Hello,

We fit out exhibitions, and are building a touring space show for one museum customer. We need a floor-standing display model of an Earth observation satellite, with two solar wings that guides fold and spread by hand in front of the public. It should show its cameras, star trackers and antennas. We would take two a year.

Spread out, it has a bay 2.75 m wide, 0.8 m deep and 1.6 m high. Each wing should be at least 1.2 m tall and 0.45 m wide, and its panels should stand 0.45 m clear of the body, so that the body's sides stay in view. Light from behind should show between the solar cells. The body has to mirror the hall, with no fixings of its skin in sight on the front and sides.

For moving, the model goes through an 800 mm doorway. Each folded wing must fit under padded covers that we already own and strap round the body: 650 mm long, 550 mm high and 150 mm deep. One guide does the folding without tools, and a panel must stay where it is let go. Two people lift the model, so 40 kg is the limit.

The halls are at 10 to 35 °C and have uneven floors. The model must not tip on a 5° slope, wherever the wings are. A spread wing must carry 35 N hung at its middle, besides its own weight. Anything that sticks out should take a 20 N knock unharmed. There is no power at the stand.

We are aiming at €35,000 each, with nothing set aside for tooling. We assume the usual model maker's shop: printers, joinery, vacuum forming, machining, sheet metal, welding and a spray booth, with outside firms for castings, mouldings, extrusions, spinning and anodising.

Regards

**Design reasoning**

**Getting 1.2 m of wing under a 550 mm cover**

The covers decide the wing. A panel 1.2 m tall doesn't fit, and neither do two halves: 600 mm each is over 550 before any hinge. So each wing is a column of three panels, with a level fold line above and below the middle one. I make the frames 515 × 420 mm between tube centres and set them at a pitch of 470. That gives a wing 1,370 tall and about 525 wide.

The panels must also stand clear of the body. An open yoke, 420 × 420, carries them out. It turns on an upright root axis at the body and an upright elbow axis at the panels. A single central boom would be simpler, but its root would have a short bracket. The yoke spreads the root's two hinges 339 mm apart. A wing weighs about 3.35 kg with its centre 0.68 m out, so it bends the root with about 22.3 N m. Over 339 mm that is 66 N at each hinge; over a 60 mm bracket it would be 372 N.

To fold, the top panel goes forward and the bottom one back, the root swings 70° forward, the elbow turns by 177°, and the root swings the stack the last 20° to lie along the body. With the root unswung, the stack would land on the bumper behind the body. The fold pins lie 13 mm off the panel plane and the elbow pins 26 mm, so the layers lie 26 mm apart. The outermost block then ends 311 mm from the centre line, which makes the model 622 mm wide.

Spread and unsupported, a wing would sag by an estimated 12 to 16 mm, and the 35 N load would add 26 N m at the root. A much stiffer yoke costs mass and cover depth. I put a prop under each wing instead: a 204 mm bar on two screw feet, with a forked seat for the lowest block. A ball detent pin, drawn by hand, goes through both. If the prop takes the wing's 33 N and the 35 N, the lowest rail sees at most 68 × 515 / 4 = 8,760 N mm. Its 10 × 1 tube has a section modulus of 58 mm³, so the stress is 151 MPa. 7075-T6 yields at about 500, so it bears that easily.

7075 isn't a tube to weld, and welded 6061 would soften beside each joint and pull the hinge lines out of true. So the frames are sawn tube in milled 6061 corners, bonded and cross-pinned through jig-drilled holes. Two sets a year need a drilling jig and no tooling.

**A joint that stays where it is let go**

On a level floor the root and elbow axes are plumb, so weight doesn't turn them. A 5° slope turns a root with at most 22.3 × sin 5° = 1.9 N m, under the 2.7 N m found below. The folds are the hard case. An outer panel weighs about 0.94 kg, and its centre of mass is about 227 mm from the pin. Held level, it asks for 0.94 × 9.81 × 0.227 = 2.1 N m.

Latches would hold only at set angles, so I use friction. A 9 mm lug with two flanged phenolic bushes lies on the fixed cheek of an open fork. A loose stainless cheek and three disc springs come with the Ø6 shoulder screw. The nut bears on the fork and not on the screw's shoulder, so it sets the springs whatever the tolerances are. Run it down until the springs are flat (855 N), then turn it back a quarter. On an M5 thread that is 0.2 mm over three springs with 0.3 mm of travel each, which leaves about 660 N.

Two hinges have four friction faces at a mean radius of 5.1 mm. With a friction of 0.2 they hold 4 × 660 × 0.2 × 5.1 = 2.7 N m, and with 0.3 they hold 4 N m. The low figure leaves a margin of only 1.3. I use the same set on all sixteen hinges, so there is one adjustment to learn. There are no motors, and so no cables.

**Standing still on a bad floor**

A round steel base plate, 660 across and 10 thick, would weigh 27 kg and use up most of the mass limit. A welded cross of 25 × 2.5 square steel tube does the job; with posts, braces and feet, the whole stand comes to an estimated 7.6 kg. Its feet stand on a 330 mm radius.

The worst pose has both wings straight forward without their props. Their 6.7 kg then lies 0.51 m ahead of centre, against about 28 kg near it. That moves the centre of mass about 0.10 m forward, while the rims of the foot pads are 0.25 m out. With the centre about 0.75 m up, I estimate a tipping angle of about 10°.

**A mirror without screws**

Mirrored acrylic is cheap, but it can't take clinch nuts, and the dummy equipment needs them. I use 1.5 mm 5052 sheet, polished and anodised bronze. V seams part it into tiles; the deepest leaves 1 mm. Front and sides are bonded to a frame of 6061 bars and 6063 angles. The rear face is held by four screws and is the service cover.

A mirror fin carries the right face forward. It is glued with epoxy to four lands of 20 × 8 mm on its two stays, and these are screwed on from inside the body. A 20 N knock between the stays bends the fin with at most 20 × 206 / 4 = 1,030 N mm. If one land took all of that, the glue would see 1,030 / (20 × 8² / 6) = 4.8 MPa, and epoxy holds about 20. The boom behind the fin is harder to reach, but with the cover open the fin comes off with its stays by two screws.

Above the deck, two milled posts and two rear struts carry the camera box. It hangs on two pins while it is screwed on through its open back. The barrels are turned from stock tube. The star tracker brackets combine a 38° lean with a hollow pocket, so they are printed in nylon powder, which needs no fixture. Their hoods are spun over one cone. Casting or moulding would need patterns or tools for four pieces a year.

Each large antenna disc sits 23 mm above its boom, so a 20 N sideways push on its top edge twists the boom with 20 × 96 = 1.9 N m. That could undo a central thread. Three screws therefore hold the boom's flange, and two pins clock the link on the boom. The small discs are concentric with theirs: 20 × 28.5 = 0.6 N m, against studs tightened to 3 and 6 N m with thread lock.

The solar cells are blue polyester film, cut into strings that hang together by small tabs and bonded to clear acrylic. Light passes through the gaps.

**Building and opening it**

The stand is welded and coated first. Then come the feet, lower frame, deck with camera box, mirror faces, fin and trackers. The wings go on from the yoke outward. The antennas follow, because they are easily knocked. To open the body, undo the rear pipes' four clips on the sides, unscrew the two bumper posts at the back, which clamp the cover too, and take out the four cover screws.

**Check against the brief**

- Bay: met, at 2,458 × 708 × 1,450 mm.
- Wing size and clearance: met, at 1,370 × 525 mm, with 516 mm from body to panels.
- Doorway: met, at 622 mm.
- Covers: met; a folded wing takes 551 × 495 × 128 mm. Nothing locks it, so the cover's straps must hold it.
- Mass: met by estimate. My specification figure is 32 kg, and the sum of the pieces comes to nearly 36, so that figure must be corrected. It will be weighed.
- One guide, no tools: met. The order matters, though. A wing swung forward with its elbow straight touches the large disc at about 89°, and a half-folded panel can reach the front of the body. Nothing prevents either. A card with the sequence comes with each model, but this stays open: the root needs a catch that frees it only with the outer panels folded, and holds it at 70° until the elbow is folded too. When the prop goes back, the guide also has to lift the sagging wing onto it.
- Panels stay put: to be tested, since it rests on the friction. If a level panel creeps, its nuts are set again.
- 5° slope: about 10° by estimate; to be tested.
- 35 N on a wing: the lowest rail is good for it; the whole wing is to be tested with a hung weight.
- 20 N knock: met by calculation at the small antennas' dipole vanes. On an 11 mm vane, 3 × 0.8 in section, it would give about 690 MPa and bend it. So the vanes are 2 mm thick, which looks heavier. From hub to tip they reach 13.6 mm: 20 × 13.6 / (3 × 2² / 6) = 136 MPa, and 304 stainless yields at about 200. Each cross comes off with one screw. A knocked wing swings on its hinges; against a root stop I estimate that it yields at 38 N on its top corner. The rest is to be tested.
- Uneven floors: met within the reach of eight screw feet. A prop foot can go up about 10 mm, but down only about 14 mm before its lock nut starts to lose thread. Where the floor falls away more, the stand is lowered first; its own feet allow 18 mm. The buyer has yet to say how uneven the halls are.
- Light between cells and mirror faces: the light is met, through 3.2 mm gaps over clear acrylic. How well the faces mirror under their anodic film must be shown on a sample.
- No skin fixings in sight on front and sides: met on the mirrored body. The camera box above it shows its wall screws; if the buyer counts it as body, they must go in from inside. Screwed to its stays, the mirror fin would show four heads on the right, so it is glued to them.
- 10 to 35 °C: the acrylic outgrows its frame by about 0.6 mm over the range, which foam tape takes up.
- Price: not costed. That has to be done before release, with the drilling jig and the spinning former inside the €35,000. Stock tube and bar, laser-cut sheet, bought hinge hardware and a single spinning former serve it.

design.py (build123d, millimetres) builds the pieces and their assembly, and ends with product, the parts list, where each made piece names the folder of its shop programs. Part 1 of 3:

FILE: design.py
"""Floor-standing display model of an Earth observation satellite, with two wings that fold by hand."""
import math
from collections import defaultdict, namedtuple
from functools import cache

from build123d import *


# ---- Stand: welded square tube
TUBE, TUBE_WALL, TUBE_R = 25, 2.5, 4
BRACE, BRACE_WALL, BRACE_R = 16, 2, 3
POST_AT = 180  # post centres in x and y
CROSS_Z, UPPER_BRACE_Z, STAND_TOP = 30, 370, 444
CROSS_ARM, FOOT_RADIUS = 352, 330
CAP_T = 8
FOOT_D, FOOT_H, FOOT_STEM, FOOT_HEX = 40, 10, 50, 14

# ---- Body feet and the beams between them
BASE_FLANGE, BASE_FLANGE_T, BASE_CORNER = 60, 7, 15
BASE_FACE, BASE_SCOOP_R = 4, 9  # from the stand bolt to the column's outer faces; room round its head
SCOOP_HOLE_D, SCOOP_HOLE_DEPTH, SCOOP_HOLE_Z = 4, 8, (475, 495)
FOOT_PAD_T, FOOT_PAD_IN = 4, 15  # the pad between a foot and the body's corner, and how far it reaches inward of the floor screw
BASE_SCREW = 19  # floor screw, inward of the stand bolt
BEAM_L, BEAM_H, BEAM_FLANGE, BEAM_Z = 320, 34, 10, 483
BEAM_WINDOW, BEAM_WINDOW_PITCH, BEAM_SCREW_X, BEAM_SCREW_PITCH = (33, 14), 78, 155, 14

# ---- Service body
BODY_W, BODY_D, FLOOR_Z, DECK_TOP = 366, 400, 516, 956
SHEET, BEND_R = 1.5, 1.5
FLOOR_T, DECK_T = 4, 3
SEAM_PITCH, SIDE_SEAM_PITCH, SEAM_DEPTH, FINE_SEAM_DEPTH, HAIRLINE_DEPTH = 16, 8, 0.5, 0.3, 0.1  # V seams between the mirror tiles
UPRIGHT_W, UPRIGHT_D = 25, 15
ANGLE, ANGLE_T, ANGLE_GAUGE = 15, 3, 9.5
CROSS_MEMBER_H = 30
INNER_W, INNER_D = BODY_W - 2 * SHEET, BODY_D - 2 * SHEET
FLOOR_TOP, DECK_Z = FLOOR_Z + FLOOR_T, DECK_TOP - DECK_T
FACE_Z = FLOOR_Z + 1
FACE_H, FACE_MID = DECK_Z - FACE_Z, (DECK_Z + FACE_Z) / 2
UPRIGHT_X, UPRIGHT_Y, UPRIGHT_L = (INNER_W - UPRIGHT_W) / 2, (INNER_D - UPRIGHT_D) / 2, DECK_Z - FLOOR_TOP
END_ANGLE_L, SIDE_ANGLE_L = INNER_W - 2 * UPRIGHT_W - 1, INNER_D - 2 * UPRIGHT_D - 1
END_ROW, SIDE_ROW = (-142, -78, 0, 78, 142), (-78, 0, 78)  # deck and floor screws
REAR_FACE_SCREW = 150  # the rear face is the service cover
BUMPER_Z, BUMPER_POST_L, BUMPER_STUD = 540, 30, 14  # stops a wing that is folded back short of the rear discs
BUMPER_D, BUMPER_H, BUMPER_THREAD, BUMPER_FLATS = 15, 15, 13, 13
FLATS_L = 8  # of a pair of spanner flats

# ---- Dummy equipment on the service body
PIPE_D, PIPE_R, LOOP_OFF, LOOP_ANGLE = 6, 24, 16, 20  # a pipe lies on the faces, and swells out at this angle into a loop round each corner
PIPE_Z, PIPE_END, REAR_PIPE_Z, REAR_PIPE_END = (592, 885), 105, (563, 903), 160  # the legs end so far past the middle of the sides
CLIP_T, CLIP_W, CLIP_BEND_R, CLIP_WRAP, CLIP_LIP, CLIP_SCREW, CLIP_TOE = 0.8, 8, 1, 140, 1.5, 9, 13.5  # screw and toe: from the pipe's axis
FRONT_CLIPS, REAR_CLIPS = (-99, 0, 99), (-120, 120)
GUIDE_T, GUIDE_H, GUIDE_R, GUIDE_KNEE_R, GUIDE_Z, GUIDE_SLOPE, GUIDE_SPACER = 6, 12, 24, 48, 810, 27, 20  # waveguide to the right disc
GUIDE_START, GUIDE_KNEE_X, GUIDE_END_X, GUIDE_POSTS = (-193, -130), -91, 142, (-125, 50)
GUIDE_END_Y = -360  # both guides end close behind their discs
ARM_Z, ARM_KNEE_Y, ARM_END_X, ARM_ANGLE = 703, -243, -154, 45  # the bent guide to the left disc
FEED_BOX, FEED_BOX_AT, FEED_BOX_LIP, FEED_BOX_SCREW, ARM_PLAY = (44, 38, 24), (-168, 711), 3, (12, 9), 0.3  # on the left face: y, z
ROD_D, ROD_OFF, ROD_X, ROD_PITCH, UPRIGHT_ROD_Z, LEVEL_ROD_Z = 12, 47, -28, 87, 743, 623  # magnetic torquers
ROD_BRACKET_T, ROD_EYE_D, ROD_BASE_L, ROD_SCREW, ROD_WINDOW, ROD_WINDOW_AT = 6, 19, 38, 15, (13, 26), 19
TOE_T, UNIT_TOE = 3, 9  # the toes by which rod brackets and unit boxes are screwed on
UNIT_BOX, SENSOR_BOX, TALL_BOX, DECK_BOX = (54, 32, 22), (44, 40, 20), (22, 88, 18), (82, 24, 55)
DECK_BOX_AT, STUB_AT, STUB_D, STUB_H = (-99, 170), (-154, 168), 20, 30
FIN_X, FIN_OUT, FIN_Z, FIN_H, FIN_CORNER_R = 183.5, 138, 736, 232, 6  # the mirror sheet that carries the right face forward
FIN_STAY_X, FIN_STAY_W, FIN_STAY_T, FIN_STAY_PITCH = 163, 12, 8, 206
FIN_STAY_Z = (FIN_Z - FIN_STAY_PITCH / 2, FIN_Z + FIN_STAY_PITCH / 2)
FIN_EARS, FIN_EAR_W = (32, 124), 20  # from the front face; the fin is glued to the ears
EDGE_Y, EDGE_W, EDGE_OUT, EDGE_LEG, EDGE_SCREW = 16, 44, 27, 15, 13  # the small block at the lower edge of the right face
EDGE_Z, EDGE_EAVE_Z, EDGE_RIDGE_Z, EDGE_TOP = 488, 514, 524, 535
REAR_DISCS, REAR_DISC_OFF = ((-145, 879), (148, 743)), 30

# ---- Antennas
DISC_T, LARGE_DISC_D, SMALL_DISC_D = 2, 146, 57
LOWER_BOOM_X, LOWER_BOOM_Z, LOWER_BOOM_D, LOWER_BOOM_L = 165, 669, 20, 163
BOOM_FLANGE_D, BOOM_FLANGE_T, BOOM_SCREW_R = 36, 4, 14.5
BOOM_PILOT, FEED_PILOT, PILOT_PLAY = (8, 12), (6, 7), 0.2  # the holes' diameters, and the pilots' lengths
LINK_RISE, LINK_T, LINK_HEAD_D = 23, 10, 30  # lifts the large disc above its boom
LINK_PIN_AT, LINK_PIN_OUT, LINK_PIN_PLAY = 7, 7, 0.3  # two spring pins clock the link on the boom
FEED_HUB_D, FEED_HUB_T, FEED_D, FEED_L, FEED_SCREW_R = 32, 3, 12, 42, 11
UPPER_BOOM_Z, UPPER_BOOM_D, UPPER_BOOM_L, UPPER_STUD = 1204, 18, 154, 12
UPPER_BOOM_FLATS = 16  # close behind the disc
DIPOLE_PIN_D, DIPOLE_PIN_L, DIPOLE_TURN = 6, 38, -20
VANE_T, VANE_W, VANE_L, VANE_ROOT, VANE_SWEEP, VANE_BEND_R, VANE_HUB_D = 2, 3, 11, 4.5, 35, 2, 7  # four vanes, swept back toward the disc
DIPOLE_HUB_D, DIPOLE_HUB_T, DIPOLE_HOLE_D, DIPOLE_HOLE_R = 40, 2, 4, 15  # the two holes take a pin spanner
DIPOLE_STUD = 12

# ---- Portal and camera box
PORTAL_Y, PORTAL_POST_W, PORTAL_POST_D, PORTAL_POST_TOP = -160, 22, 45, 1228
PORTAL_X = (BODY_W - PORTAL_POST_W) / 2
PORTAL_POCKETS, PORTAL_POCKET_DEPTH = ((976, 1032), (1044, 1097), (1103, 1154), (1166, 1192)), 16
PORTAL_FOOT_Y, LINTEL_SCREW_Y, BULKHEAD_SCREW_Z = (10, 35), (27, 38), (1038, 1160)
PORTAL_BEAD, PORTAL_BEAD_H, PORTAL_FILLET = (987, 993), 3, 5.5
PORTAL_PAD, PORTAL_PADS = 10, ((1014, 1046), (1152, 1168))  # the camera box is screwed to them
BOX_PIN_Z, BOX_PIN_D, BOX_PIN_L, BOX_PIN_OUT, BOX_PIN_PLAY = 1022, 4, 16, 6, 0.4  # the box hangs on two pins while it is screwed on
SILL_H, SILL_T, SILL_TOE, SILL_TOE_T, GUSSET_T = 25, 4, 25, 4, 4
GUSSETS, SILL_SCREWS, SILL_SCREW_Y = (-162, -118, -40, 40, 118, 162), (-140, -79, 0, 79, 140), -16
LINTEL_TOP, LINTEL_H, LINTEL_D, LINTEL_WEB, LINTEL_END = 1220, 16, 54, 6, 14
LINTEL_L, LINTEL_SEAMS = BODY_W - 2 * PORTAL_POST_W, (-72, 72)
TOP_BOX_AT = (134, -138)
BULKHEAD_Y, BULKHEAD_T = PORTAL_Y + PORTAL_POST_D + PORTAL_PAD, 3
BOX_X, BOX_Y, BOX_Z = (-158, 197), (BULKHEAD_Y + BULKHEAD_T, 152), (1008, 1210)  # the room inside
BOX_H, BOX_PLATE_T, BOX_BAR = BOX_Z[1] - BOX_Z[0], 2, 12
BOX_END_SCREW, BOX_SIDE_SCREW = 20, 12  # from the ends of the corner bars
BOX_BARS = [(x, y) for x in (BOX_X[0] + BOX_BAR / 2, BOX_X[1] - BOX_BAR / 2) for y in (BOX_Y[0] + BOX_BAR / 2, BOX_Y[1] - BOX_BAR / 2)]
RADIATOR_T, BOX_EAVE = SHEET, 9.5  # a dark mirror field, set back under the edges of the top and bottom plates
RIB_W, RIB_H, RIB_L, RIB_SCREW, RIBS_Y = 20, 15, 163, 60, (-86, 28, 134)
FITTING_L, FITTING_W, FITTING_H, FITTING_CHAMFER = 28, 14, 12, 3
COMB_W, COMB_H, COMB_DEPTH, COMB_TEETH, COMB_PITCH, COMB_TOOTH = 8, 10, 5, 6, 9, 3
COMBS, PEGS, PEG_L = ((-8, 1082), (-8, 1136), (104, 1109)), ((116, 1069), (116, 1149)), 20  # y, z
BOX_RIGHT, BOX_BACK = BOX_X[1] + RADIATOR_T + BOX_EAVE, BOX_Y[1] + SHEET
SPINE_X, STRUT, TOP_RAIL_T = 45, 15, 8
STRUT_Y, STRUT_SCREW_Z = BOX_BACK + STRUT / 2, (1040, 1180)
Clinch = namedtuple("Clinch", "m hole d high")  # a self-clinching nut
STRUT_NUT, FACE_NUT = Clinch(4, 5.4, 7.9, 2), Clinch(3, 4.2, 6.3, 1.5)
TOP_RAIL_Y, TOP_RAIL_SCREW_Y, CROSS_RAIL_SCREW_X = (PORTAL_Y + LINTEL_D, BOX_BACK), (-80, 110), 25
TAB_W, TAB_FLAT, TAB_SLOPE_L, TAB_ANGLE, TAB_SCREW_PITCH = 44, 36, 50, 50, 18
TAB_T, TAB_BEND_R, TAB_CORNER_R = 3, 4, 4

# ---- Camera barrels
Barrel = namedtuple("Barrel", "x length flange tube ring aperture holes")
LARGE, SMALL = Barrel(32, 211, 168, 144, 158, 112, 36), Barrel(-112, 203, 118, 94, 110, 48, 28)
BARREL_Z, BARREL_WALL, FLANGE_T, FLANGE_SCREWS, RING_T, SPIGOT = 1095, 2, 3, 8, 10, 12
WINDOW_T, RETAINER_T = 3, 2
GLUE_GAP, BARREL_GAP = 0.2, 0.5  # on the diameter: round drawn bar and tube, and in a barrel's raw bore

# ---- Star trackers
TRACKER_AT, TRACKER_SPLAY, TRACKER_LEAN = (66, -130), 30, 38
TRACKER_W, TRACKER_D, TRACKER_CHEEK, TRACKER_LEG, TRACKER_FRAME, TRACKER_LIP, TRACKER_WEB = 84, 24, 9, 26, 74, 24, 4
HEAD_W, HEAD_H, HEAD_T, HEAD_UP, HEAD_NOTCH = 65, 59, 18, 36, 8
STAY, STAY_Y, INSERT_D, INSERT_L = 10, 18, 4, 6  # the hole for an M3 heat-set insert, 4.6 over its knurl
BAFFLE_WASHER_D, BAFFLE_WASHER_T = 29, 3
NECK_D, NECK_BAND, NECK_L, THROAT_D, MOUTH_D, BAFFLE_L, BAFFLE_T = 58, 14, 53, 36, 92, 97, 1.2

# ---- Wings; sizes run between tube centres
WING_Y, WING_Z = 168, 750
PANEL_W, PANEL_H, YOKE_W = 515, 420, 420
WING_TUBE, WING_TUBE_WALL, BLOCK, CORNER_LEG, SOCKET = 10, 1, 14, 30, 22
Leaf = namedtuple("Leaf", "along aside")  # from a tube's centre to its hinge axis
ROOT, ELBOW, FOLD = Leaf(22, 0), Leaf(22, 26), Leaf(25, 13)
ROOT_X = 220
YOKE_X = ROOT_X + ROOT.along
ELBOW_X = YOKE_X + YOKE_W + ELBOW.along
PANEL_X = ELBOW_X + ELBOW.along + PANEL_W / 2
PANEL_PITCH = PANEL_H + 2 * FOLD.along
YOKE_BLOCK_X = 2 * ELBOW_X - PANEL_X - YOKE_X - YOKE_W / 2  # under the blocks of the folded stack
CROSS_PIN_D, CORNER_PIN_AT = 2, 20  # a spring pin places and clocks each fitting on its tube
PINCH_SCREW_L, PINCH_THREAD = 4, 2.2  # a screw in the back of each hinge leaf steadies it on its tube while the glue sets
HINGE_W, LUG_W, KNUCKLE_R, PIN_D, BUSH_D, BUSH_FLANGE_T = 20, 9, 7, 6, 8, 1
FRICTION_Z = LUG_W / 2 + BUSH_FLANGE_T  # from a hinge's middle to its friction faces
FIXED_CHEEK_T, LOOSE_CHEEK_T = 6.7, 2  # the screw's shoulder ends inside the fixed cheek, and leaves the nut 1.5 to take up
LEAF_SEAM = 0.3  # a leaf carries its corner's leg on in the same section, with a glue line between them
HINGE_IN = CORNER_LEG + LEAF_SEAM + HINGE_W / 2
TONGUE_OFF = FRICTION_Z + FIXED_CHEEK_T - HINGE_W / 2  # from the middle of the leaves to the middle of the lug's tongue
HINGE_Z = [WING_Z + s * (PANEL_H / 2 - HINGE_IN) + TONGUE_OFF for s in (-1, 1)]
BUSH_L, BUSH_BORE, BUSH_TIGHT = 4, 6.15, 0.05
DISC_SPRING, DISC_LAYERS, DISC_CONE = (12.5, 6.2, 0.7), 3, 0.07  # DIN 2093 A 12.5, facing each other, drawn pressed from a cone of 0.3
PIN_SHOULDER, PIN_NECK, PIN_TAIL = 20, 2.4, 9.5  # ISO 7379
HINGE_WASHER, WASHER_SEAT_D, WASHER_SEAT_DEPTH = (10, 5.3, 1), 10.3, 0.5  # ISO 7089 M5, centred by a recess in the fixed cheek
CHEEK_PLAY, CHEEK_PIN_PLAY = 0.1, 0.2  # of a fork's loose cheek, at the floor and on the pin
CORNER_RELIEF_R, CORNER_RELIEF_DEPTH = 12, 1.5  # under an elbow fork, round the stile of the folded bottom panel
SLOT, HEEL = {ROOT: 11, ELBOW: 18, FOLD: 18}, {ROOT: 7, ELBOW: 7, FOLD: 15}  # from the axis to a fork's floor; from its tube to the end of its flat
ROOT_RANGE, ELBOW_FORWARD, ELBOW_POSE = (-15, 90), 20, 3
ROOT_FOLDING, ELBOW_CLEAR = 70, 20  # the elbow is folded with the root here; once it is bent this far, a wing with its panels spread passes the large disc
Tongue = namedtuple("Tongue", "stop land")  # the angle of the open stop; the land that stops, across the fork's floor
TONGUE, TONGUE_FILLET = {ELBOW: Tongue(-ELBOW_FORWARD, (4, 10.5)), FOLD: Tongue(0, (8, 12))}, 3.5
Detent = namedtuple("Detent", "d grip tip ball collar flat eye ring")  # a pin with a sprung ball and a pull ring
PROP_PIN = Detent(6, 40, 7, 2.5, 10, 3.5, 2.5, 25)
DETENT_PLAY, DETENT_COLLAR_T, DETENT_HEAD, DETENT_WIRE = 0.15, 2, 10, 1.5
ROOT_FLANGE_T, ROOT_SCREW_PITCH, ROOT_HORN_R, ROOT_BLADE_BACK = 4, 20, 17, 23
ROOT_SCREW_Y = (UPRIGHT_Y - UPRIGHT_D, UPRIGHT_Y)
STACK_REACH, EYE_REACH, EYE_AT, BLOCK_NECK = FOLD.along - 0.5, 20, 14, 3.5
CARRIER_T, CARRIER_INSET, CARRIER_OFF = 2, 8, 6.5  # the clear sheet lies behind the tubes
TAPE_W, TAPE_CLEAR = 6, 3
CELLS, CELL_PITCH, CELL_GAP, CELL_T, CELL_TAB = (23, 11), (21.2, 36), 3.2, 0.5, 2
PROP_L, PROP_W, PROP_H, PROP_FEET = 204, 25, 20, 88
SEAT_L, SEAT_T, SEAT_CHEEK_H, SEAT_CHEEK_T, SEAT_SCREW, SEAT_PLAY = 70, 5, 22, 6.5, 27, 0.3
PROP_TOP = WING_Z - PANEL_PITCH - PANEL_H / 2 - STACK_REACH - SEAT_T

X, Y, Z = Vector(1, 0, 0), Vector(0, 1, 0), Vector(0, 0, 1)
UP = (Align.CENTER, Align.CENTER, Align.MIN)
BOTH = (-1, 1)
CORNERS = [(1, 1), (-1, 1), (-1, -1), (1, -1)]
PITCH = {3: 0.5, 4: 0.7, 5: 0.8, 6: 1, 8: 1.25}
CLEAR = {3: 3.4, 4: 4.5, 5: 5.5, 6: 6.6, 8: 9}
LEAD_IN = 0.4
POINT = 0.5 / math.tan(math.radians(59))  # a twist drill's point, in diameters


def polar(radius, angle):
    return radius * math.cos(math.radians(angle)), radius * math.sin(math.radians(angle))


def ring_of(radius, count, start=0):
    return [polar(radius, start + 360 * k / count) for k in range(count)]


# ================================================================ Holes
Bore = namedtuple("Bore", "at along d depth kind")  # kind: through, blind, flat, ream, tap, blind tap or lead-in
HOLES = defaultdict(list)


def drilled(d, at, along, depth, kind="through"):
    return Bore(Vector(at), along, d, depth, kind)


def tapped(m, at, along, depth, through=False):
    return Bore(Vector(at), along, m, depth, "tap" if through else "blind tap")


def seat(d, at, along, depth, kind="through"):
    """A hole that a tube, pin or bush goes into, with a lead-in at each open end."""
    mouths = [(Vector(at), along)] + [(Vector(at) + along * depth, -along)] * (kind != "blind")
    return [drilled(d, at, along, depth, kind), *[drilled(d + 2 * LEAD_IN, *mouth, LEAD_IN, "lead-in") for mouth in mouths]]


def pilot(hole):
    """Diameter and depth of a blind hole as drilled."""
    return (hole.d - PITCH[hole.d], hole.depth + 3 * PITCH[hole.d]) if hole.kind == "blind tap" else (hole.d, hole.depth)


def drill(piece):
    """Cuts a piece's holes from the part that is being built."""
    for hole in HOLES[piece]:
        mouth = Plane(hole.at, z_dir=hole.along)
        with Locations(mouth):
            if hole.kind == "lead-in":
                Cone(hole.d / 2, hole.d / 2 - 2 * hole.depth, 2 * hole.depth, align=UP, mode=Mode.SUBTRACT)
            else:
                Cylinder(hole.d / 2, hole.depth, align=UP, mode=Mode.SUBTRACT)
        if hole.kind.startswith("blind"):
            core, depth = pilot(hole)
            with Locations(mouth):
                Cylinder(core / 2, depth, align=UP, mode=Mode.SUBTRACT)
            with Locations(mouth.offset(depth)):
                Cone(core / 2, 0, POINT * core, align=UP, mode=Mode.SUBTRACT)


def pierce(holes):
    """Cuts (x, y, diameter) holes from the sketch that is being drawn."""
    for d in {hole[2] for hole in holes}:
        with Locations(*[hole[:2] for hole in holes if hole[2] == d]):
            Circle(d / 2, mode=Mode.SUBTRACT)


def score(places, length, depth, turn=0):
    """Cuts V seams of 90 degrees into the part that is being built; each runs along the x of its place, or turned from it."""
    with Locations(*[place * Rot(0, 0, turn) for place in places]):
        Box(length + 2, depth * math.sqrt(2), depth * math.sqrt(2), rotation=(45, 0, 0), mode=Mode.SUBTRACT)


def seams(size, pitch):
    count = size // pitch
    return [(k - (count - 1) / 2) * pitch for k in range(count)]


def plate(xs, ys, t, holes, piece=None, radius=1):
    with BuildPart() as part:
        with BuildSketch():
            with Locations((sum(xs) / 2, sum(ys) / 2)):
                RectangleRounded(xs[1] - xs[0], ys[1] - ys[0], radius)
            pierce(holes)
        extrude(amount=t)
        drill(piece)
    return part.part


def bar(piece, w, h, length):
    with BuildPart() as part:
        Box(w, h, length, align=UP)
        drill(piece)
    return part.part


def tube(d, bore, length):
    with BuildPart() as part:
        with BuildSketch():
            Circle(d / 2)
            if bore:
                Circle(bore / 2, mode=Mode.SUBTRACT)
        extrude(amount=length)
    return part.part


def turned(profile, piece=None):
    with BuildPart() as part:
        with BuildSketch(Plane.XZ):
            Polygon(*profile, align=None)
        revolve(axis=Axis.Z)
        drill(piece)
    return part.part


Bend = namedtuple("Bend", "feed turn angle radius", defaults=(0, 0, 0))  # a straight, a turn about the stock, and the bend that follows


def bent(section, frame, bends, piece=None):
    """Stock that starts along the frame's z, and bends toward its x."""
    with BuildPart() as part:
        for feed, turn, angle, radius in bends:
            extrude(frame * section, feed, frame.z_dir)
            frame, section = Plane(frame.location * Pos(0, 0, feed) * Rot(0, 0, turn)), section.rotate(Axis.Z, -turn)
            if angle:
                revolve(frame * section, Axis(frame.from_local_coords((radius, 0)), frame.y_dir), angle)
                frame = Plane(frame.location * Pos(radius, 0) * Rot(0, angle, 0) * Pos(-radius, 0))
        drill(piece)
    return part.part


def setback(angle, radius):
    """From the start of a bend to where its two straights would meet."""
    return radius * math.tan(math.radians(angle / 2))


def with_flats(profile, piece, across):
    """A turned piece with two spanner flats at its upper end."""
    with BuildPart() as part:
        add(turned(profile, piece))
        with BuildSketch(Plane.XY.offset(profile[-1][1])):
            with GridLocations(0, 2 * across, 1, 2):
                Rectangle(2 * across, across)
        extrude(amount=-FLATS_L, mode=Mode.SUBTRACT)
    return part.part


def spigot(hole, length):
    """Profile of a plain pilot for that hole, under a shoulder at z = 0."""
    r = (hole - PILOT_PLAY) / 2
    return [(0, -length), (r - 2 * LEAD_IN, -length), (r, 2 * LEAD_IN - length), (r, 0)]


def stud(m, length):
    """Profile of a threaded stud under a shoulder at z = 0, with its lead and its relief."""
    p = PITCH[m]
    root = m / 2 - 0.72 * p
    return [(0, -length), (root, -length), (m / 2, 0.72 * p - length), (m / 2, -2 * p), (root, -2 * p), (root, 0)]


# ================================================================ Stand
POST_L = STAND_TOP - CAP_T - CROSS_Z - TUBE
BRACE_OFF = TUBE / 2 / math.sqrt(2)  # a brace meets the middle of a post's face
BRACE_L = 2 * (POST_AT - BRACE_OFF)


def foot_holes(*places):
    return [hole for s in places for hole in (drilled(11, (0, -TUBE / 2, s), Y, TUBE_WALL), drilled(CLEAR[8], (0, TUBE / 2, s), -Y, TUBE_WALL))]


HOLES["Long cross tube"] = foot_holes(-FOOT_RADIUS, FOOT_RADIUS)
HOLES["Short cross tube"] = foot_holes(FOOT_RADIUS)
HOLES["Stand brace"] = [drilled(3, (0, -BRACE / 2, 0), Y, BRACE_WALL)]  # weld vent
HOLES["Stand post"] = [drilled(3, (-TUBE / 2, 0, POST_L - 25), X, TUBE_WALL)]  # weld vent
HOLES["Post cap"] = [tapped(8, (0, 0, CAP_T), -Z, CAP_T, True)]


def stand_tube(piece, start, end):
    with BuildPart() as part:
        with BuildSketch(Plane.XY.offset(start)):
            RectangleRounded(TUBE, TUBE, TUBE_R)
            RectangleRounded(TUBE - 2 * TUBE_WALL, TUBE - 2 * TUBE_WALL, TUBE_R - TUBE_WALL, mode=Mode.SUBTRACT)
        extrude(amount=end - start)
        drill(piece)
    return part.part


def make_long_cross_tube():
    return stand_tube("Long cross tube", -CROSS_ARM, CROSS_ARM)


def make_short_cross_tube():
    return stand_tube("Short cross tube", TUBE / 2, CROSS_ARM)


def make_stand_post():
    return stand_tube("Stand post", 0, POST_L)


def make_stand_brace():
    with BuildPart() as part:
        with BuildSketch():
            RectangleRounded(BRACE, BRACE, BRACE_R)
            RectangleRounded(BRACE - 2 * BRACE_WALL, BRACE - 2 * BRACE_WALL, BRACE_R - BRACE_WALL, mode=Mode.SUBTRACT)
        extrude(amount=BRACE_L / 2 + BRACE, both=True)
        for s in BOTH:
            split(bisect_by=Plane((0, 0, s * BRACE_L / 2), z_dir=(1, 0, -s)))
        drill("Stand brace")
    return part.part


def make_post_cap():
    return plate((-TUBE / 2, TUBE / 2), (-TUBE / 2, TUBE / 2), CAP_T, [], "Post cap", TUBE_R)


# ================================================================ Frame of the service body
BASE_H, BASE_REACH, INTO_SCOOP = FLOOR_Z - FOOT_PAD_T - STAND_TOP, BASE_FLANGE / 2, Vector(-1, -1).normalized()
BEAM_SCREW_Z = [BEAM_Z - STAND_TOP + s * BEAM_SCREW_PITCH / 2 for s in BOTH]
HOLES["Body foot"] = [
    drilled(CLEAR[8], (0, 0, BASE_FLANGE_T), -Z, BASE_FLANGE_T),
    tapped(5, (-BASE_SCREW, -BASE_SCREW, BASE_H), -Z, 10),
    *[drilled(SCOOP_HOLE_D, INTO_SCOOP * (BASE_SCOOP_R - LEAD_IN) + Z * (z - STAND_TOP), INTO_SCOOP, SCOOP_HOLE_DEPTH, "blind") for z in SCOOP_HOLE_Z],
    *[tapped(3, (BEAM_SCREW_X - POST_AT, BASE_FACE, z), -Y, 6) for z in BEAM_SCREW_Z],
    *[tapped(3, (BASE_FACE, BEAM_SCREW_X - POST_AT, z), -X, 6) for z in BEAM_SCREW_Z]]


def make_body_foot():
    with BuildPart() as part:
        with BuildSketch() as flange:
            Rectangle(BASE_FLANGE, BASE_FLANGE)
            chamfer(flange.vertices(), BASE_CORNER)
        extrude(amount=BASE_FLANGE_T)
        with BuildSketch():
            Polygon((BASE_FACE, BASE_FACE), (-BASE_REACH, BASE_FACE), (-BASE_REACH, BASE_CORNER - BASE_REACH),
                    (BASE_CORNER - BASE_REACH, -BASE_REACH), (BASE_FACE, -BASE_REACH), align=None)
            Circle(BASE_SCOOP_R, mode=Mode.SUBTRACT)
        extrude(amount=BASE_H)
        drill("Body foot")
    return part.part


def make_foot_pad():
    """Its origin is the floor screw; the upright's screw holds its outer end."""
    origin = POST_AT - BASE_SCREW
    holes = [(0, 0, CLEAR[5]), (UPRIGHT_X - origin, UPRIGHT_Y - origin, CLEAR[5])]
    return plate((-FOOT_PAD_IN, BASE_SCREW + BASE_FACE), (-FOOT_PAD_IN, INNER_D / 2 - origin), FOOT_PAD_T, holes, radius=2)


def beam_web(width):
    with BuildSketch() as web:
        Rectangle(BEAM_L, width)
        with GridLocations(BEAM_WINDOW_PITCH, 0, 3, 1):
            RectangleRounded(*BEAM_WINDOW, 2, mode=Mode.SUBTRACT)
        pierce([(a * BEAM_SCREW_X, b * BEAM_SCREW_PITCH / 2, CLEAR[3]) for a, b in CORNERS])
    return web.sketch


def make_base_beam():
    web_width = BEAM_H - 2 * (SHEET + BEND_R)
    with BuildPart() as part:
        with BuildSketch(Plane.YZ):
            with Locations((0, BEAM_FLANGE)):
                RectangleRounded(BEAM_H, 2 * BEAM_FLANGE, SHEET + BEND_R)
                RectangleRounded(BEAM_H - 2 * SHEET, 2 * (BEAM_FLANGE - SHEET), BEND_R, mode=Mode.SUBTRACT)
            Rectangle(BEAM_H, BEAM_FLANGE, align=(Align.CENTER, Align.MIN), mode=Mode.INTERSECT)
            Rectangle(web_width, 2 * SHEET, mode=Mode.SUBTRACT)
        extrude(amount=BEAM_L / 2, both=True)
        extrude(beam_web(web_width), SHEET)
    return part.part


ROW_SCREWS = [(x, s * (INNER_D / 2 - ANGLE_GAUGE)) for s in BOTH for x in END_ROW] + [(s * (INNER_W / 2 - ANGLE_GAUGE), y) for s in BOTH for y in SIDE_ROW]
UPRIGHT_SCREWS = [(a * UPRIGHT_X, b * UPRIGHT_Y) for a, b in CORNERS]
FLOOR_SCREWS = [(a * (POST_AT - BASE_SCREW), b * (POST_AT - BASE_SCREW)) for a, b in CORNERS]
PORTAL_SCREWS = [(s * PORTAL_X, PORTAL_Y + y) for s in BOTH for y in PORTAL_FOOT_Y]
FRAME_HOLES = [(*p, CLEAR[3]) for p in ROW_SCREWS] + [(*p, CLEAR[5]) for p in UPRIGHT_SCREWS]


def make_floor_plate():
    with BuildPart() as part:
        with BuildSketch():
            RectangleRounded(INNER_W, INNER_D, 1)
            with GridLocations(150, 170, 2, 2):
                RectangleRounded(125, 145, 25, mode=Mode.SUBTRACT)
            pierce(FRAME_HOLES + [(*p, CLEAR[5]) for p in FLOOR_SCREWS])
        extrude(amount=FLOOR_T)
    return part.part


DECK_BOX_SCREWS = (-28, 28)
DECK_SMALL_SCREWS = [(x, PORTAL_Y + SILL_SCREW_Y) for x in SILL_SCREWS]
HOLES["Deck"] = [tapped(3, (*p, DECK_T), -Z, DECK_T, True) for p in DECK_SMALL_SCREWS]
DECK_LARGE_SCREWS = [(s * SPINE_X, STRUT_Y) for s in BOTH] + [(DECK_BOX_AT[0] + x, DECK_BOX_AT[1]) for x in DECK_BOX_SCREWS] + [STUB_AT]


def make_deck():
    holes = FRAME_HOLES + [(*p, CLEAR[4]) for p in DECK_LARGE_SCREWS + PORTAL_SCREWS]
    return plate((-BODY_W / 2, BODY_W / 2), (-BODY_D / 2, BODY_D / 2), DECK_T, holes, "Deck")


UPRIGHT_ENDS = [tapped(5, (0, 0, 0), Z, 10), tapped(5, (0, 0, UPRIGHT_L), -Z, 10)]
BOOM_SCREWS = ring_of(BOOM_SCREW_R, 3, 180)  # x runs outward; the first one lies beside the upright, in a nut of the face
HOLES["Front upright"] = UPRIGHT_ENDS + [
    drilled(BOOM_PILOT[0], (LOWER_BOOM_X - UPRIGHT_X, -UPRIGHT_D / 2, LOWER_BOOM_Z - FLOOR_TOP), Y, UPRIGHT_D),
    *[tapped(3, (LOWER_BOOM_X + x - UPRIGHT_X, -UPRIGHT_D / 2, LOWER_BOOM_Z + z - FLOOR_TOP), Y, UPRIGHT_D, True) for x, z in BOOM_SCREWS[1:]],
    *[drilled(CLEAR[4], (FIN_STAY_X - UPRIGHT_X, -UPRIGHT_D / 2, z - FLOOR_TOP), Y, UPRIGHT_D) for z in FIN_STAY_Z]]
HOLES["Rear upright"] = UPRIGHT_ENDS + [
    tapped(6, (0, -UPRIGHT_D / 2, BUMPER_Z - FLOOR_TOP), Y, UPRIGHT_D, True),
    *[tapped(5, (0, -UPRIGHT_D / 2, z - FLOOR_TOP), Y, UPRIGHT_D, True) for z in HINGE_Z],
    *[tapped(4, (UPRIGHT_W / 2, 0, z + s * ROOT_SCREW_PITCH / 2 - FLOOR_TOP), -X, 8) for z in HINGE_Z for s in BOTH]]
HOLES["Wing cross member"] = [
    *[tapped(4, (s * ROOT_SCREW_PITCH / 2, 0, z), way, 8) for s in BOTH for z, way in ((0, Z), (INNER_W, -Z))],
    *[drilled(CLEAR[5], (0, -UPRIGHT_D / 2, INNER_W / 2 + s * UPRIGHT_X), Y, UPRIGHT_D) for s in BOTH]]


def make_front_upright():
    return bar("Front upright", UPRIGHT_W, UPRIGHT_D, UPRIGHT_L)


def make_rear_upright():
    return bar("Rear upright", UPRIGHT_W, UPRIGHT_D, UPRIGHT_L)


def make_wing_cross_member():
    return bar("Wing cross member", CROSS_MEMBER_H, UPRIGHT_D, INNER_W)


def angle_holes(row):
    return [tapped(3, (ANGLE_GAUGE, 0, z), Y, ANGLE_T, True) for z in row]


HOLES["End angle"] = angle_holes(END_ROW) + [tapped(3, (0, ANGLE_GAUGE, s * REAR_FACE_SCREW), X, ANGLE_T, True) for s in BOTH]
HOLES["Side angle"] = [*angle_holes(SIDE_ROW), *[tapped(3, (0, ANGLE_GAUGE, EDGE_Y + s * EDGE_SCREW), X, ANGLE_T, True) for s in BOTH],
                       *[drilled(CLEAR[4], (ANGLE_GAUGE, 0, s * (PORTAL_Y + y)), Y, ANGLE_T) for s in BOTH for y in PORTAL_FOOT_Y]]


def frame_angle(piece, length):
    with BuildPart() as part:
        with BuildSketch():
            Polygon((0, 0), (ANGLE, 0), (ANGLE, ANGLE_T), (ANGLE_T, ANGLE_T), (ANGLE_T, ANGLE), (0, ANGLE), align=None)
        extrude(amount=length / 2, both=True)
        drill(piece)
    return part.part


def make_end_angle():
    return frame_angle("End angle", END_ANGLE_L)


def make_side_angle():
    return frame_angle("Side angle", SIDE_ANGLE_L)


# ================================================================ Dummy equipment; each is screwed on by its toes, or from behind
HOLES["Unit box"] = [drilled(CLEAR[3], (a * (UNIT_BOX[0] - UNIT_TOE) / 2, b * (UNIT_BOX[1] + UNIT_TOE) / 2, 0), Z, TOE_T) for a, b in CORNERS]
HOLES["Sensor box"] = [tapped(3, (0, s * 12, 0), Z, 6) for s in BOTH]
HOLES["Tall box"] = [tapped(3, (0, s * 30, 0), Z, 6) for s in BOTH]
HOLES["Deck box"] = [tapped(4, (x, 0, 0), Z, 9) for x in DECK_BOX_SCREWS]
HOLES["Deck stub"] = [tapped(4, (0, 0, 0), Z, 9)]
ARM_SEAT = ARM_Z - GUIDE_H / 2 - FEED_BOX_AT[1]
HOLES["Feed box"] = [*[tapped(3, (s * FEED_BOX_SCREW[0], FEED_BOX_SCREW[1], 0), Z, 6) for s in BOTH],
                     drilled(CLEAR[3], (0, -FEED_BOX[1] / 2, GUIDE_T / 2), Y, FEED_BOX[1] / 2 + ARM_SEAT)]
HOLES["Edge block"] = [drilled(CLEAR[3], (TOE_T, s * EDGE_SCREW, FLOOR_TOP + ANGLE_GAUGE - FACE_Z), -X, TOE_T) for s in BOTH]
HOLES["Rod bracket"] = [*[drilled(CLEAR[3], (s * ROD_SCREW, 0, 0), Z, TOE_T) for s in BOTH], drilled(ROD_D + GLUE_GAP, (0, -ROD_BRACKET_T / 2, ROD_OFF), Y, ROD_BRACKET_T)]
FIN_EAR_TIP = FIN_X - FIN_STAY_X
HOLES["Fin stay"] = [tapped(4, (0, 0, 0), -Y, 15)]


def make_unit_box():
    w, h, t = UNIT_BOX
    with BuildPart() as part:
        with BuildSketch():
            RectangleRounded(w, h + 2 * UNIT_TOE, 2)
            with GridLocations(0, h + 2 * UNIT_TOE, 1, 2):
                RectangleRounded(w - 2 * UNIT_TOE, 2 * UNIT_TOE, 3.5, mode=Mode.SUBTRACT)
        extrude(amount=TOE_T)  # four toes
        with BuildSketch():
            RectangleRounded(w, h, 2)
        extrude(amount=t)
        drill("Unit box")
    return part.part


def make_sensor_box():
    w, h, t = SENSOR_BOX
    with BuildPart() as part:
        with BuildSketch():
            RectangleRounded(w, h, 2)
        extrude(amount=t - 2)
        with BuildSketch():
            RectangleRounded(w - 3, h - 3, 2)
        extrude(amount=t)  # lid
        drill("Sensor box")
    return part.part


def make_tall_box():
    w, h, t = TALL_BOX
    with BuildPart() as part:
        with BuildSketch():
            RectangleRounded(w + 6, h + 4, 1)
            with GridLocations(w + 12, 0, 2, 1):
                RectangleRounded(12, h - 4, 3.5, mode=Mode.SUBTRACT)  # leaves a cap at each end
        extrude(amount=t)
        drill("Tall box")
    return part.part


def make_deck_box():
    w, d, h = DECK_BOX
    with BuildPart() as part:
        Box(w, d, h, align=UP)
        fillet(part.edges().filter_by(Axis.Y).group_by(Axis.Z)[-1], 10)
        drill("Deck box")
    return part.part


STUB_PROFILE = [(0, 0), (STUB_D / 2, 0), (STUB_D / 2, STUB_H - 2), (STUB_D / 2 - 2, STUB_H), (0, STUB_H)]


def make_deck_stub():
    return turned(STUB_PROFILE, "Deck stub")


def make_feed_box():
    """The bent guide lies in a channel in its back, and a screw from below draws it onto the channel's wall."""
    w, h, t = FEED_BOX
    with BuildPart() as part:
        with BuildSketch(Plane.YZ):
            Rectangle(h, t + FEED_BOX_LIP, align=(Align.CENTER, Align.MIN))
            with Locations((0, t)):
                Rectangle(h - 2 * FEED_BOX_LIP, t, align=(Align.CENTER, Align.MIN), mode=Mode.SUBTRACT)  # leaves a cap at each end
            with Locations((ARM_SEAT, 0)):
                Rectangle(GUIDE_H + ARM_PLAY, GUIDE_T + ARM_PLAY, align=Align.MIN, mode=Mode.SUBTRACT)
        extrude(amount=w / 2, both=True)
        drill("Feed box")
    return part.part


def make_edge_block():
    """Its lip is screwed through the right face into the floor's angle, and it hangs over the base beam."""
    leg = EDGE_OUT - EDGE_LEG
    profile = [(0, FACE_Z - TOE_T), (leg, FACE_Z - 3 * TOE_T), (leg, EDGE_Z), (EDGE_OUT, EDGE_Z), (EDGE_OUT, EDGE_EAVE_Z), (TOE_T, EDGE_RIDGE_Z), (TOE_T, EDGE_TOP), (0, EDGE_TOP)]
    with BuildPart() as part:
        with BuildSketch(Plane.XZ) as outline:
            Polygon(*[(x, z - FACE_Z) for x, z in profile], align=None)
            fillet([outline.vertices().sort_by_distance((x, z - FACE_Z, 0))[0] for x, z in (profile[1], profile[5])], 5.5)
        extrude(amount=EDGE_W / 2, both=True)
        drill("Edge block")
    return part.part


FIN_SEAMS = [row for z in seams(FACE_H, SIDE_SEAM_PITCH) if abs(row := z + FACE_MID - FIN_Z) < FIN_H / 2 - 2]


def make_mirror_fin():
    """Cut from the same sheet as the right face, whose seams it carries on."""
    with BuildPart() as part:
        with BuildSketch() as outline:
            Rectangle(FIN_OUT, FIN_H, align=(Align.MAX, Align.CENTER))
            fillet(outline.vertices().group_by(Axis.X)[0], FIN_CORNER_R)
        extrude(amount=SHEET)
        score([Pos(-FIN_OUT / 2, z, SHEET) for z in FIN_SEAMS], FIN_OUT, FINE_SEAM_DEPTH)
    return part.part


def make_fin_stay():
    """A slim arm that stands on the front face; the fin is glued to its two ears."""
    with BuildPart() as part:
        with BuildSketch() as outline:
            Rectangle(FIN_STAY_W, FIN_EARS[1] + FIN_EAR_W / 2, align=(Align.CENTER, Align.MAX))
            with Locations(*[(0, -y) for y in FIN_EARS]):
                Rectangle(FIN_EAR_TIP, FIN_EAR_W, align=(Align.MIN, Align.CENTER))
            fillet([v for v in outline.vertices() if abs(v.X - FIN_STAY_W / 2) < 0.01 and -FIN_EARS[1] < v.Y < -1], 4.5)
        extrude(amount=FIN_STAY_T / 2, both=True)
        drill("Fin stay")
    return part.part


CLIP_BENDS = [Bend(CLIP_TOE - PIPE_D / 2 - CLIP_T - CLIP_BEND_R, 0, 90, CLIP_BEND_R + CLIP_T / 2),
              Bend(PIPE_D / 2 - CLIP_T - CLIP_BEND_R, 180, CLIP_WRAP, (PIPE_D + CLIP_T) / 2), Bend(CLIP_LIP)]


def make_pipe_clip():
    """A strap that hooks over the pipe and shuts it in against the face; one screw goes through its toe."""
    strap = bent(Rectangle(CLIP_T, CLIP_W), Plane((0, CLIP_TOE, CLIP_T / 2), Z, -Y), CLIP_BENDS)
    with BuildPart() as part:
        add(strap)
        with BuildSketch():
            with Locations((0, CLIP_SCREW)):
                Circle(CLEAR[3] / 2)
        extrude(amount=CLIP_T, mode=Mode.SUBTRACT)
    return part.part


def make_rod_bracket():
    with BuildPart() as part:
        with BuildSketch(Plane.XZ) as outline:
            Rectangle(ROD_BASE_L, TOE_T, align=(Align.CENTER, Align.MIN))
            Rectangle(ROD_EYE_D, ROD_OFF, align=(Align.CENTER, Align.MIN))
            fillet(outline.vertices().sort_by_distance((0, TOE_T, 0))[:2], 2.2)
            with Locations((0, ROD_OFF)):
                Circle(ROD_EYE_D / 2)
            with Locations((0, ROD_WINDOW_AT)):
                RectangleRounded(*ROD_WINDOW, 2.5, mode=Mode.SUBTRACT)
        extrude(amount=ROD_BRACKET_T / 2, both=True)
        drill("Rod bracket")
    return part.part


ROD_L = 2 * ROD_PITCH + ROD_BRACKET_T


def make_torquer_rod():
    return tube(ROD_D, 0, ROD_L)


LOOP_IN, LOOP_SIN, LOOP_COS = PIPE_R - LOOP_OFF, math.sin(math.radians(LOOP_ANGLE)), math.cos(math.radians(LOOP_ANGLE))
LOOP_FLANK = (LOOP_OFF - PIPE_D / 2 - 2 * PIPE_R * (1 - LOOP_COS)) / LOOP_SIN
LOOP_RUN = LOOP_IN + 2 * PIPE_R * LOOP_SIN + LOOP_FLANK * LOOP_COS  # from the body's corner to where the pipe leaves the face


def pipe_run(end):
    """Along the left side, across the front and back along the right side."""
    def loop(feed):
        return [Bend(feed, 0, LOOP_ANGLE, PIPE_R), Bend(LOOP_FLANK, 180, 90 + 2 * LOOP_ANGLE, PIPE_R), Bend(LOOP_FLANK, 180, LOOP_ANGLE, PIPE_R)]

    leg = BODY_D / 2 + end - LOOP_RUN
    return Plane((-(BODY_W + PIPE_D) / 2, end, 0), -X, -Y), [*loop(leg), *loop(BODY_W - 2 * LOOP_RUN), Bend(leg)]


def make_front_pipe():
    return bent(Circle(PIPE_D / 2), *pipe_run(PIPE_END))


def make_rear_pipe():
    return bent(Circle(PIPE_D / 2), *pipe_run(REAR_PIPE_END))


GUIDE_Y = -BODY_D / 2 - GUIDE_SPACER - GUIDE_T / 2


def guide_drop(x):
    return -max(x - GUIDE_KNEE_X, 0) * math.tan(math.radians(GUIDE_SLOPE))


GUIDE_KNEE, ARM_KNEE = setback(GUIDE_SLOPE, GUIDE_KNEE_R), setback(ARM_ANGLE, GUIDE_R)

GUIDE_RUN = Plane((*GUIDE_START, 0), X, -Y), [
    Bend(GUIDE_START[1] - GUIDE_Y - GUIDE_R, 0, 90, GUIDE_R), Bend(GUIDE_KNEE_X - GUIDE_START[0] - GUIDE_R - GUIDE_KNEE, -90, GUIDE_SLOPE, GUIDE_KNEE_R),
    Bend(math.hypot(GUIDE_END_X - GUIDE_KNEE_X, guide_drop(GUIDE_END_X)) - GUIDE_KNEE - GUIDE_R, -90, 90, GUIDE_R), Bend(GUIDE_Y - GUIDE_END_Y - GUIDE_R)]
ARM_START = (-(BODY_W + GUIDE_T) / 2, FEED_BOX_AT[0] + FEED_BOX[0] / 2)
ARM_STEP = (ARM_END_X - ARM_START[0]) / math.sin(math.radians(ARM_ANGLE))
ARM_RUN = Plane((*ARM_START, 0), X, -Y), [
    Bend(ARM_START[1] - ARM_KNEE_Y - ARM_KNEE, 0, ARM_ANGLE, GUIDE_R), Bend(ARM_STEP - 2 * ARM_KNEE, 180, ARM_ANGLE, GUIDE_R),
    Bend(ARM_KNEE_Y - polar(ARM_STEP, ARM_ANGLE)[0] - GUIDE_END_Y - ARM_KNEE)]
HOLES["Waveguide"] = [tapped(3, (x, GUIDE_Y + GUIDE_T / 2, guide_drop(x)), -Y, GUIDE_T, True) for x in GUIDE_POSTS]
HOLES["Guide arm"] = [tapped(3, (ARM_START[0], FEED_BOX_AT[0], -GUIDE_H / 2), Z, 7)]


def make_waveguide():
    return bent(Rectangle(GUIDE_T, GUIDE_H), *GUIDE_RUN, "Waveguide")


def make_guide_arm():
    return bent(Rectangle(GUIDE_T, GUIDE_H), *ARM_RUN, "Guide arm")


# ================================================================ Mirror faces
FACES = {  # inner side of each face; u runs to the right, seen from outside
    "Front face": Plane((0, -INNER_D / 2, 0), x_dir=X, z_dir=-Y), "Right face": Plane((INNER_W / 2, 0, 0), x_dir=Y, z_dir=X),
    "Rear face": Plane((0, INNER_D / 2, 0), x_dir=-X, z_dir=Y), "Left face": Plane((-INNER_W / 2, 0, 0), x_dir=-Y, z_dir=-X)}
FACE_W = {"Front face": BODY_W, "Rear face": BODY_W, "Right face": INNER_D, "Left face": INNER_D}
EQUIPMENT = {  # piece, u, z, turn
    "Front face": [("Unit box", 59, 847, 0), ("Tall box", 100, 722, 0),
                   *[("Rod bracket", ROD_X, UPRIGHT_ROD_Z + k * ROD_PITCH, 0) for k in (-1, 0, 1)],
                   *[("Rod bracket", ROD_X + k * ROD_PITCH, LEVEL_ROD_Z, 90) for k in (-1, 0, 1)]],
    "Right face": [],
    "Left face": [("Feed box", -FEED_BOX_AT[0], FEED_BOX_AT[1], 0), ("Sensor box", 100, 850, 0), ("Tall box", 83.5, 815, 90)],
    "Rear face": [("Unit box", 48, 609, 0), ("Unit box", -60, 609, 0), ("Sensor box", 148, 609, 0), ("Sensor box", -148, 609, 0), ("Sensor box", -148, 873, 0)]}
SIDE_CLIPS = [(0, z, way) for z, way in (*zip(PIPE_Z, (1, -1)), *zip(REAR_PIPE_Z, BOTH))]
CLIPS = {  # u, z, and whether the toe points up or down
    "Front face": [(u, z, -1) for z in PIPE_Z for u in FRONT_CLIPS], "Rear face": [(u, z, -1) for z in REAR_PIPE_Z for u in REAR_CLIPS],
    "Right face": SIDE_CLIPS, "Left face": SIDE_CLIPS}
CLIP_SCREWS = {face: [(u, z + way * CLIP_SCREW) for u, z, way in CLIPS[face]] for face in FACES}


def equipment_screws(piece, u, z, turn=0, kind="tap"):
    places = [hole.at.rotate(Axis.Z, turn) for hole in HOLES[piece] if hole.along == Z and hole.kind.endswith(kind)]
    return [(u + p.X, z + p.Y) for p in places]


BACK_SCREWS, TOE_SCREWS = ({face: [p for item in EQUIPMENT[face] for p in equipment_screws(*item, kind)] for face in FACES} for kind in ("tap", "through"))
FLANGE_FIXINGS = [[(s * (LOWER_BOOM_X + x), LOWER_BOOM_Z + z) for s in BOTH] for x, z in BOOM_SCREWS]
FACE_NUTS = {face: TOE_SCREWS[face] + CLIP_SCREWS[face] + FLANGE_FIXINGS[0] * (face == "Front face") for face in FACES}
HOLES.update({face: [drilled(FACE_NUT.hole, (u, z - FACE_MID, 0), Z, SHEET) for u, z in nuts] for face, nuts in FACE_NUTS.items()})
REAR_FIXINGS = [(s * REAR_FACE_SCREW, z) for s in BOTH for z in (FLOOR_TOP + ANGLE_GAUGE, DECK_Z - ANGLE_GAUGE)]
LEVEL_SEAMS = {face: (seams(FACE_H, SEAM_PITCH), SEAM_DEPTH) if w == BODY_W else (seams(FACE_H, SIDE_SEAM_PITCH), FINE_SEAM_DEPTH) for face, w in FACE_W.items()}


def face_holes(face):
    holes = [(*p, CLEAR[3]) for p in BACK_SCREWS[face]]
    if face == "Front face":
        holes += [(x, GUIDE_Z + guide_drop(x), CLEAR[3]) for x in GUIDE_POSTS] + [(FIN_STAY_X, z, CLEAR[4]) for z in FIN_STAY_Z]
        holes += [(s * LOWER_BOOM_X, LOWER_BOOM_Z, CLEAR[8]) for s in BOTH] + [(*p, CLEAR[4]) for pair in FLANGE_FIXINGS[1:] for p in pair]
    elif face == "Rear face":
        holes += [(-x, z, CLEAR[4]) for x, z in REAR_DISCS] + [(*p, 4) for p in REAR_FIXINGS] + [(s * UPRIGHT_X, BUMPER_Z, 7) for s in BOTH]
    else:
        holes += [(FACES[face].x_dir.Y * y, z + s * ROOT_SCREW_PITCH / 2, CLEAR[4]) for y in ROOT_SCREW_Y for z in HINGE_Z for s in BOTH]
    if face == "Right face":
        holes += [(EDGE_Y + s * EDGE_SCREW, FLOOR_TOP + ANGLE_GAUGE, CLEAR[4]) for s in BOTH]
    return [(u, z - FACE_MID, d) for u, z, d in holes]


def mirror_face(face):
    """Mirror-polished sheet, parted into tiles by its seams; no screws of their own break the three faces that are seen."""
    w, (rows, depth) = FACE_W[face], LEVEL_SEAMS[face]
    with BuildPart() as part:
        with BuildSketch():
            Rectangle(w, FACE_H)
            pierce(face_holes(face))
        extrude(amount=SHEET)
        score([Pos(0, z, SHEET) for z in rows], w, depth)
        if face == "Front face":
            score([Pos(u, 0, SHEET) for u in seams(w, SEAM_PITCH)], FACE_H, HAIRLINE_DEPTH, 90)
        drill(face)
    return part.part


def make_front_face():
    return mirror_face("Front face")


def make_rear_face():
    return mirror_face("Rear face")


def make_right_face():
    return mirror_face("Right face")


def make_left_face():
    return mirror_face("Left face")


HOLES["Bumper post"] = [tapped(4, (0, 0, BUMPER_POST_L), -Z, BUMPER_THREAD + 2)]


def make_bumper_post():
    return with_flats(stud(6, BUMPER_STUD) + [(BUMPER_D / 2, 0), (BUMPER_D / 2, BUMPER_POST_L), (0, BUMPER_POST_L)], "Bumper post", BUMPER_FLATS)


# ================================================================ Antennas
LOWER_BOOM_PROFILE = spigot(*BOOM_PILOT) + [(BOOM_FLANGE_D / 2, 0), (BOOM_FLANGE_D / 2, BOOM_FLANGE_T), (LOWER_BOOM_D / 2, BOOM_FLANGE_T),
                                            (LOWER_BOOM_D / 2, LOWER_BOOM_L), (0, LOWER_BOOM_L)]
UPPER_BOOM_PROFILE = stud(8, UPPER_STUD) + [(UPPER_BOOM_D / 2, 0), (UPPER_BOOM_D / 2, UPPER_BOOM_L), (0, UPPER_BOOM_L)]
FEED_PROFILE = spigot(*FEED_PILOT) + [(FEED_HUB_D / 2, 0), (FEED_HUB_D / 2, FEED_HUB_T), (FEED_D / 2, FEED_HUB_T), (FEED_D / 2, FEED_L - 1), (FEED_D / 2 - 1, FEED_L), (0, FEED_L)]
DIPOLE_PIN_PROFILE = stud(6, DIPOLE_STUD) + [
    (DIPOLE_HUB_D / 2, 0), (DIPOLE_HUB_D / 2, DIPOLE_HUB_T), (DIPOLE_PIN_D / 2, DIPOLE_HUB_T), (DIPOLE_PIN_D / 2, DIPOLE_PIN_L), (0, DIPOLE_PIN_L)]
LINK_SEAT, LINK_PINS, FEED_SCREWS = 4, ring_of(LINK_PIN_AT, 2), ring_of(FEED_SCREW_R, 3, 90)
HOLES["Lower boom"] = [tapped(5, (0, 0, LOWER_BOOM_L), -Z, 10), *[drilled(CLEAR[3], (*p, 0), Z, BOOM_FLANGE_T) for p in BOOM_SCREWS],
                       *[drilled(CROSS_PIN_D, (*p, LOWER_BOOM_L), -Z, BLOCK - LINK_PIN_OUT, "blind") for p in LINK_PINS]]
HOLES["Upper boom"] = [tapped(6, (0, 0, UPPER_BOOM_L), -Z, DIPOLE_STUD)]
HOLES["Disc link"] = [drilled(CLEAR[5], (0, 0, LINK_T), -Z, LINK_T), drilled(9.5, (0, 0, LINK_T), -Z, LINK_T - LINK_SEAT, "flat"),
                      *[drilled(CROSS_PIN_D + LINK_PIN_PLAY, (*p, LINK_T), -Z, LINK_T) for p in LINK_PINS],
                      drilled(FEED_PILOT[0], (0, LINK_RISE, LINK_T), -Z, LINK_T), *[tapped(3, (x, LINK_RISE + y, LINK_T), -Z, LINK_T, True) for x, y in FEED_SCREWS]]
HOLES["Feed pin"] = [drilled(CLEAR[3], (*p, 0), Z, FEED_HUB_T) for p in FEED_SCREWS]
HOLES["Dipole pin"] = [tapped(3, (0, 0, DIPOLE_PIN_L), -Z, 7), *[drilled(DIPOLE_HOLE_D, (*p, 0), Z, DIPOLE_HUB_T) for p in ring_of(DIPOLE_HOLE_R, 2, 90)]]


def make_lower_boom():
    """Three screws through its flange hold and clock it, so a push on the disc's rim undoes no thread."""
    return turned(LOWER_BOOM_PROFILE, "Lower boom")


def make_upper_boom():
    """Screwed in with medium thread lock, to 6 N m."""
    return with_flats(UPPER_BOOM_PROFILE, "Upper boom", UPPER_BOOM_FLATS)


def make_feed_pin():
    return turned(FEED_PROFILE, "Feed pin")


def make_dipole_pin():
    """Its hub clamps the small disc; screwed in with medium thread lock, to 3 N m."""
    return turned(DIPOLE_PIN_PROFILE, "Dipole pin")


def make_large_disc():
    with BuildPart() as part:
        with BuildSketch():
            Circle(LARGE_DISC_D / 2)
            pierce([(0, 0, FEED_PILOT[0]), *[(*p, CLEAR[3]) for p in FEED_SCREWS]])
        extrude(amount=DISC_T)
    return part.part


def make_small_disc():
    return tube(SMALL_DISC_D, CLEAR[6], DISC_T)


def make_rear_disc():
    return tube(SMALL_DISC_D, CLEAR[4], DISC_T)


def make_disc_link():
    lean = -math.degrees(math.asin((LINK_HEAD_D - LOWER_BOOM_D) / 2 / LINK_RISE))
    (x0, y0), (x1, y1) = polar(LOWER_BOOM_D / 2, lean), polar(LINK_HEAD_D / 2, lean)
    with BuildPart() as part:
        with BuildSketch():
            Polygon((-x0, y0), (x0, y0), (x1, LINK_RISE + y1), (-x1, LINK_RISE + y1), align=None)
            Circle(LOWER_BOOM_D / 2)
            with Locations((0, LINK_RISE)):
                Circle(LINK_HEAD_D / 2)
        extrude(amount=LINK_T)
        drill("Disc link")
    return part.part


def dipole_blank(reach):
    with BuildSketch() as cross:
        Rectangle(2 * reach, VANE_W)
        Rectangle(VANE_W, 2 * reach)
        Circle(VANE_HUB_D / 2)
        pierce([(0, 0, CLEAR[3])])
    return cross.sketch


def make_dipole_cross():
    root = Plane((VANE_HUB_D / 2, 0, VANE_T / 2), -Z, X)
    vane = bent(Rectangle(VANE_T, VANE_W), root, [Bend(VANE_ROOT - VANE_HUB_D / 2, 0, VANE_SWEEP, VANE_BEND_R + VANE_T / 2), Bend(VANE_L)])
    with BuildPart() as part:
        extrude(dipole_blank(VANE_ROOT), VANE_T)
        with PolarLocations(0, 4):
            add(vane)
    return part.part


# ================================================================ Portal
def portal_post_holes(hand):
    return [*[tapped(4, (0, y, 0), Z, 11) for y in PORTAL_FOOT_Y], tapped(8, (0, 0, UPPER_BOOM_Z - DECK_TOP), Y, 14),
            *[tapped(4, (0, BULKHEAD_Y - PORTAL_Y, z - DECK_TOP), -Y, 11) for z in BULKHEAD_SCREW_Z],
            drilled(BOX_PIN_D, (0, BULKHEAD_Y - PORTAL_Y, BOX_PIN_Z - DECK_TOP), -Y, BOX_PIN_L - BOX_PIN_OUT, "blind"),
            *[drilled(CLEAR[4], (hand * PORTAL_POST_W / 2, y, LINTEL_TOP - LINTEL_H / 2 - DECK_TOP), -hand * X, PORTAL_POST_W) for y in LINTEL_SCREW_Y]]


def portal_post(piece, hand):
    with BuildPart() as part:
        with BuildSketch(Plane.YZ) as outline:
            Rectangle(PORTAL_POST_D, PORTAL_POST_TOP - DECK_TOP, align=Align.MIN)
            for low, high in PORTAL_PADS:
                with Locations((PORTAL_POST_D, low - DECK_TOP)):
                    Rectangle(PORTAL_PAD, high - low, align=Align.MIN)
            (low, high), h = [z - DECK_TOP for z in PORTAL_BEAD], PORTAL_BEAD_H
            Polygon((0, low - h), (0, high + h), (-h, high), (-h, low), align=None)
            fillet([v for v in outline.vertices() if round(v.X) in (0, PORTAL_POST_D) and 1 < v.Y < PORTAL_POST_TOP - DECK_TOP - 1], PORTAL_FILLET)
        extrude(amount=PORTAL_POST_W / 2, both=True)
        with BuildSketch(Plane.YZ.offset(hand * PORTAL_POST_W / 2)):
            for low, high in PORTAL_POCKETS:
                with Locations((PORTAL_POST_D / 2, (low + high) / 2 - DECK_TOP)):
                    RectangleRounded(PORTAL_POST_D - 8, high - low, 5.5)
        extrude(amount=-hand * PORTAL_POCKET_DEPTH, mode=Mode.SUBTRACT)
        drill(piece)
    return part.part


HOLES["Right portal post"], HOLES["Left portal post"] = portal_post_holes(1), portal_post_holes(-1)


def make_right_portal_post():
    return portal_post("Right portal post", 1)


def make_left_portal_post():
    return portal_post("Left portal post", -1)
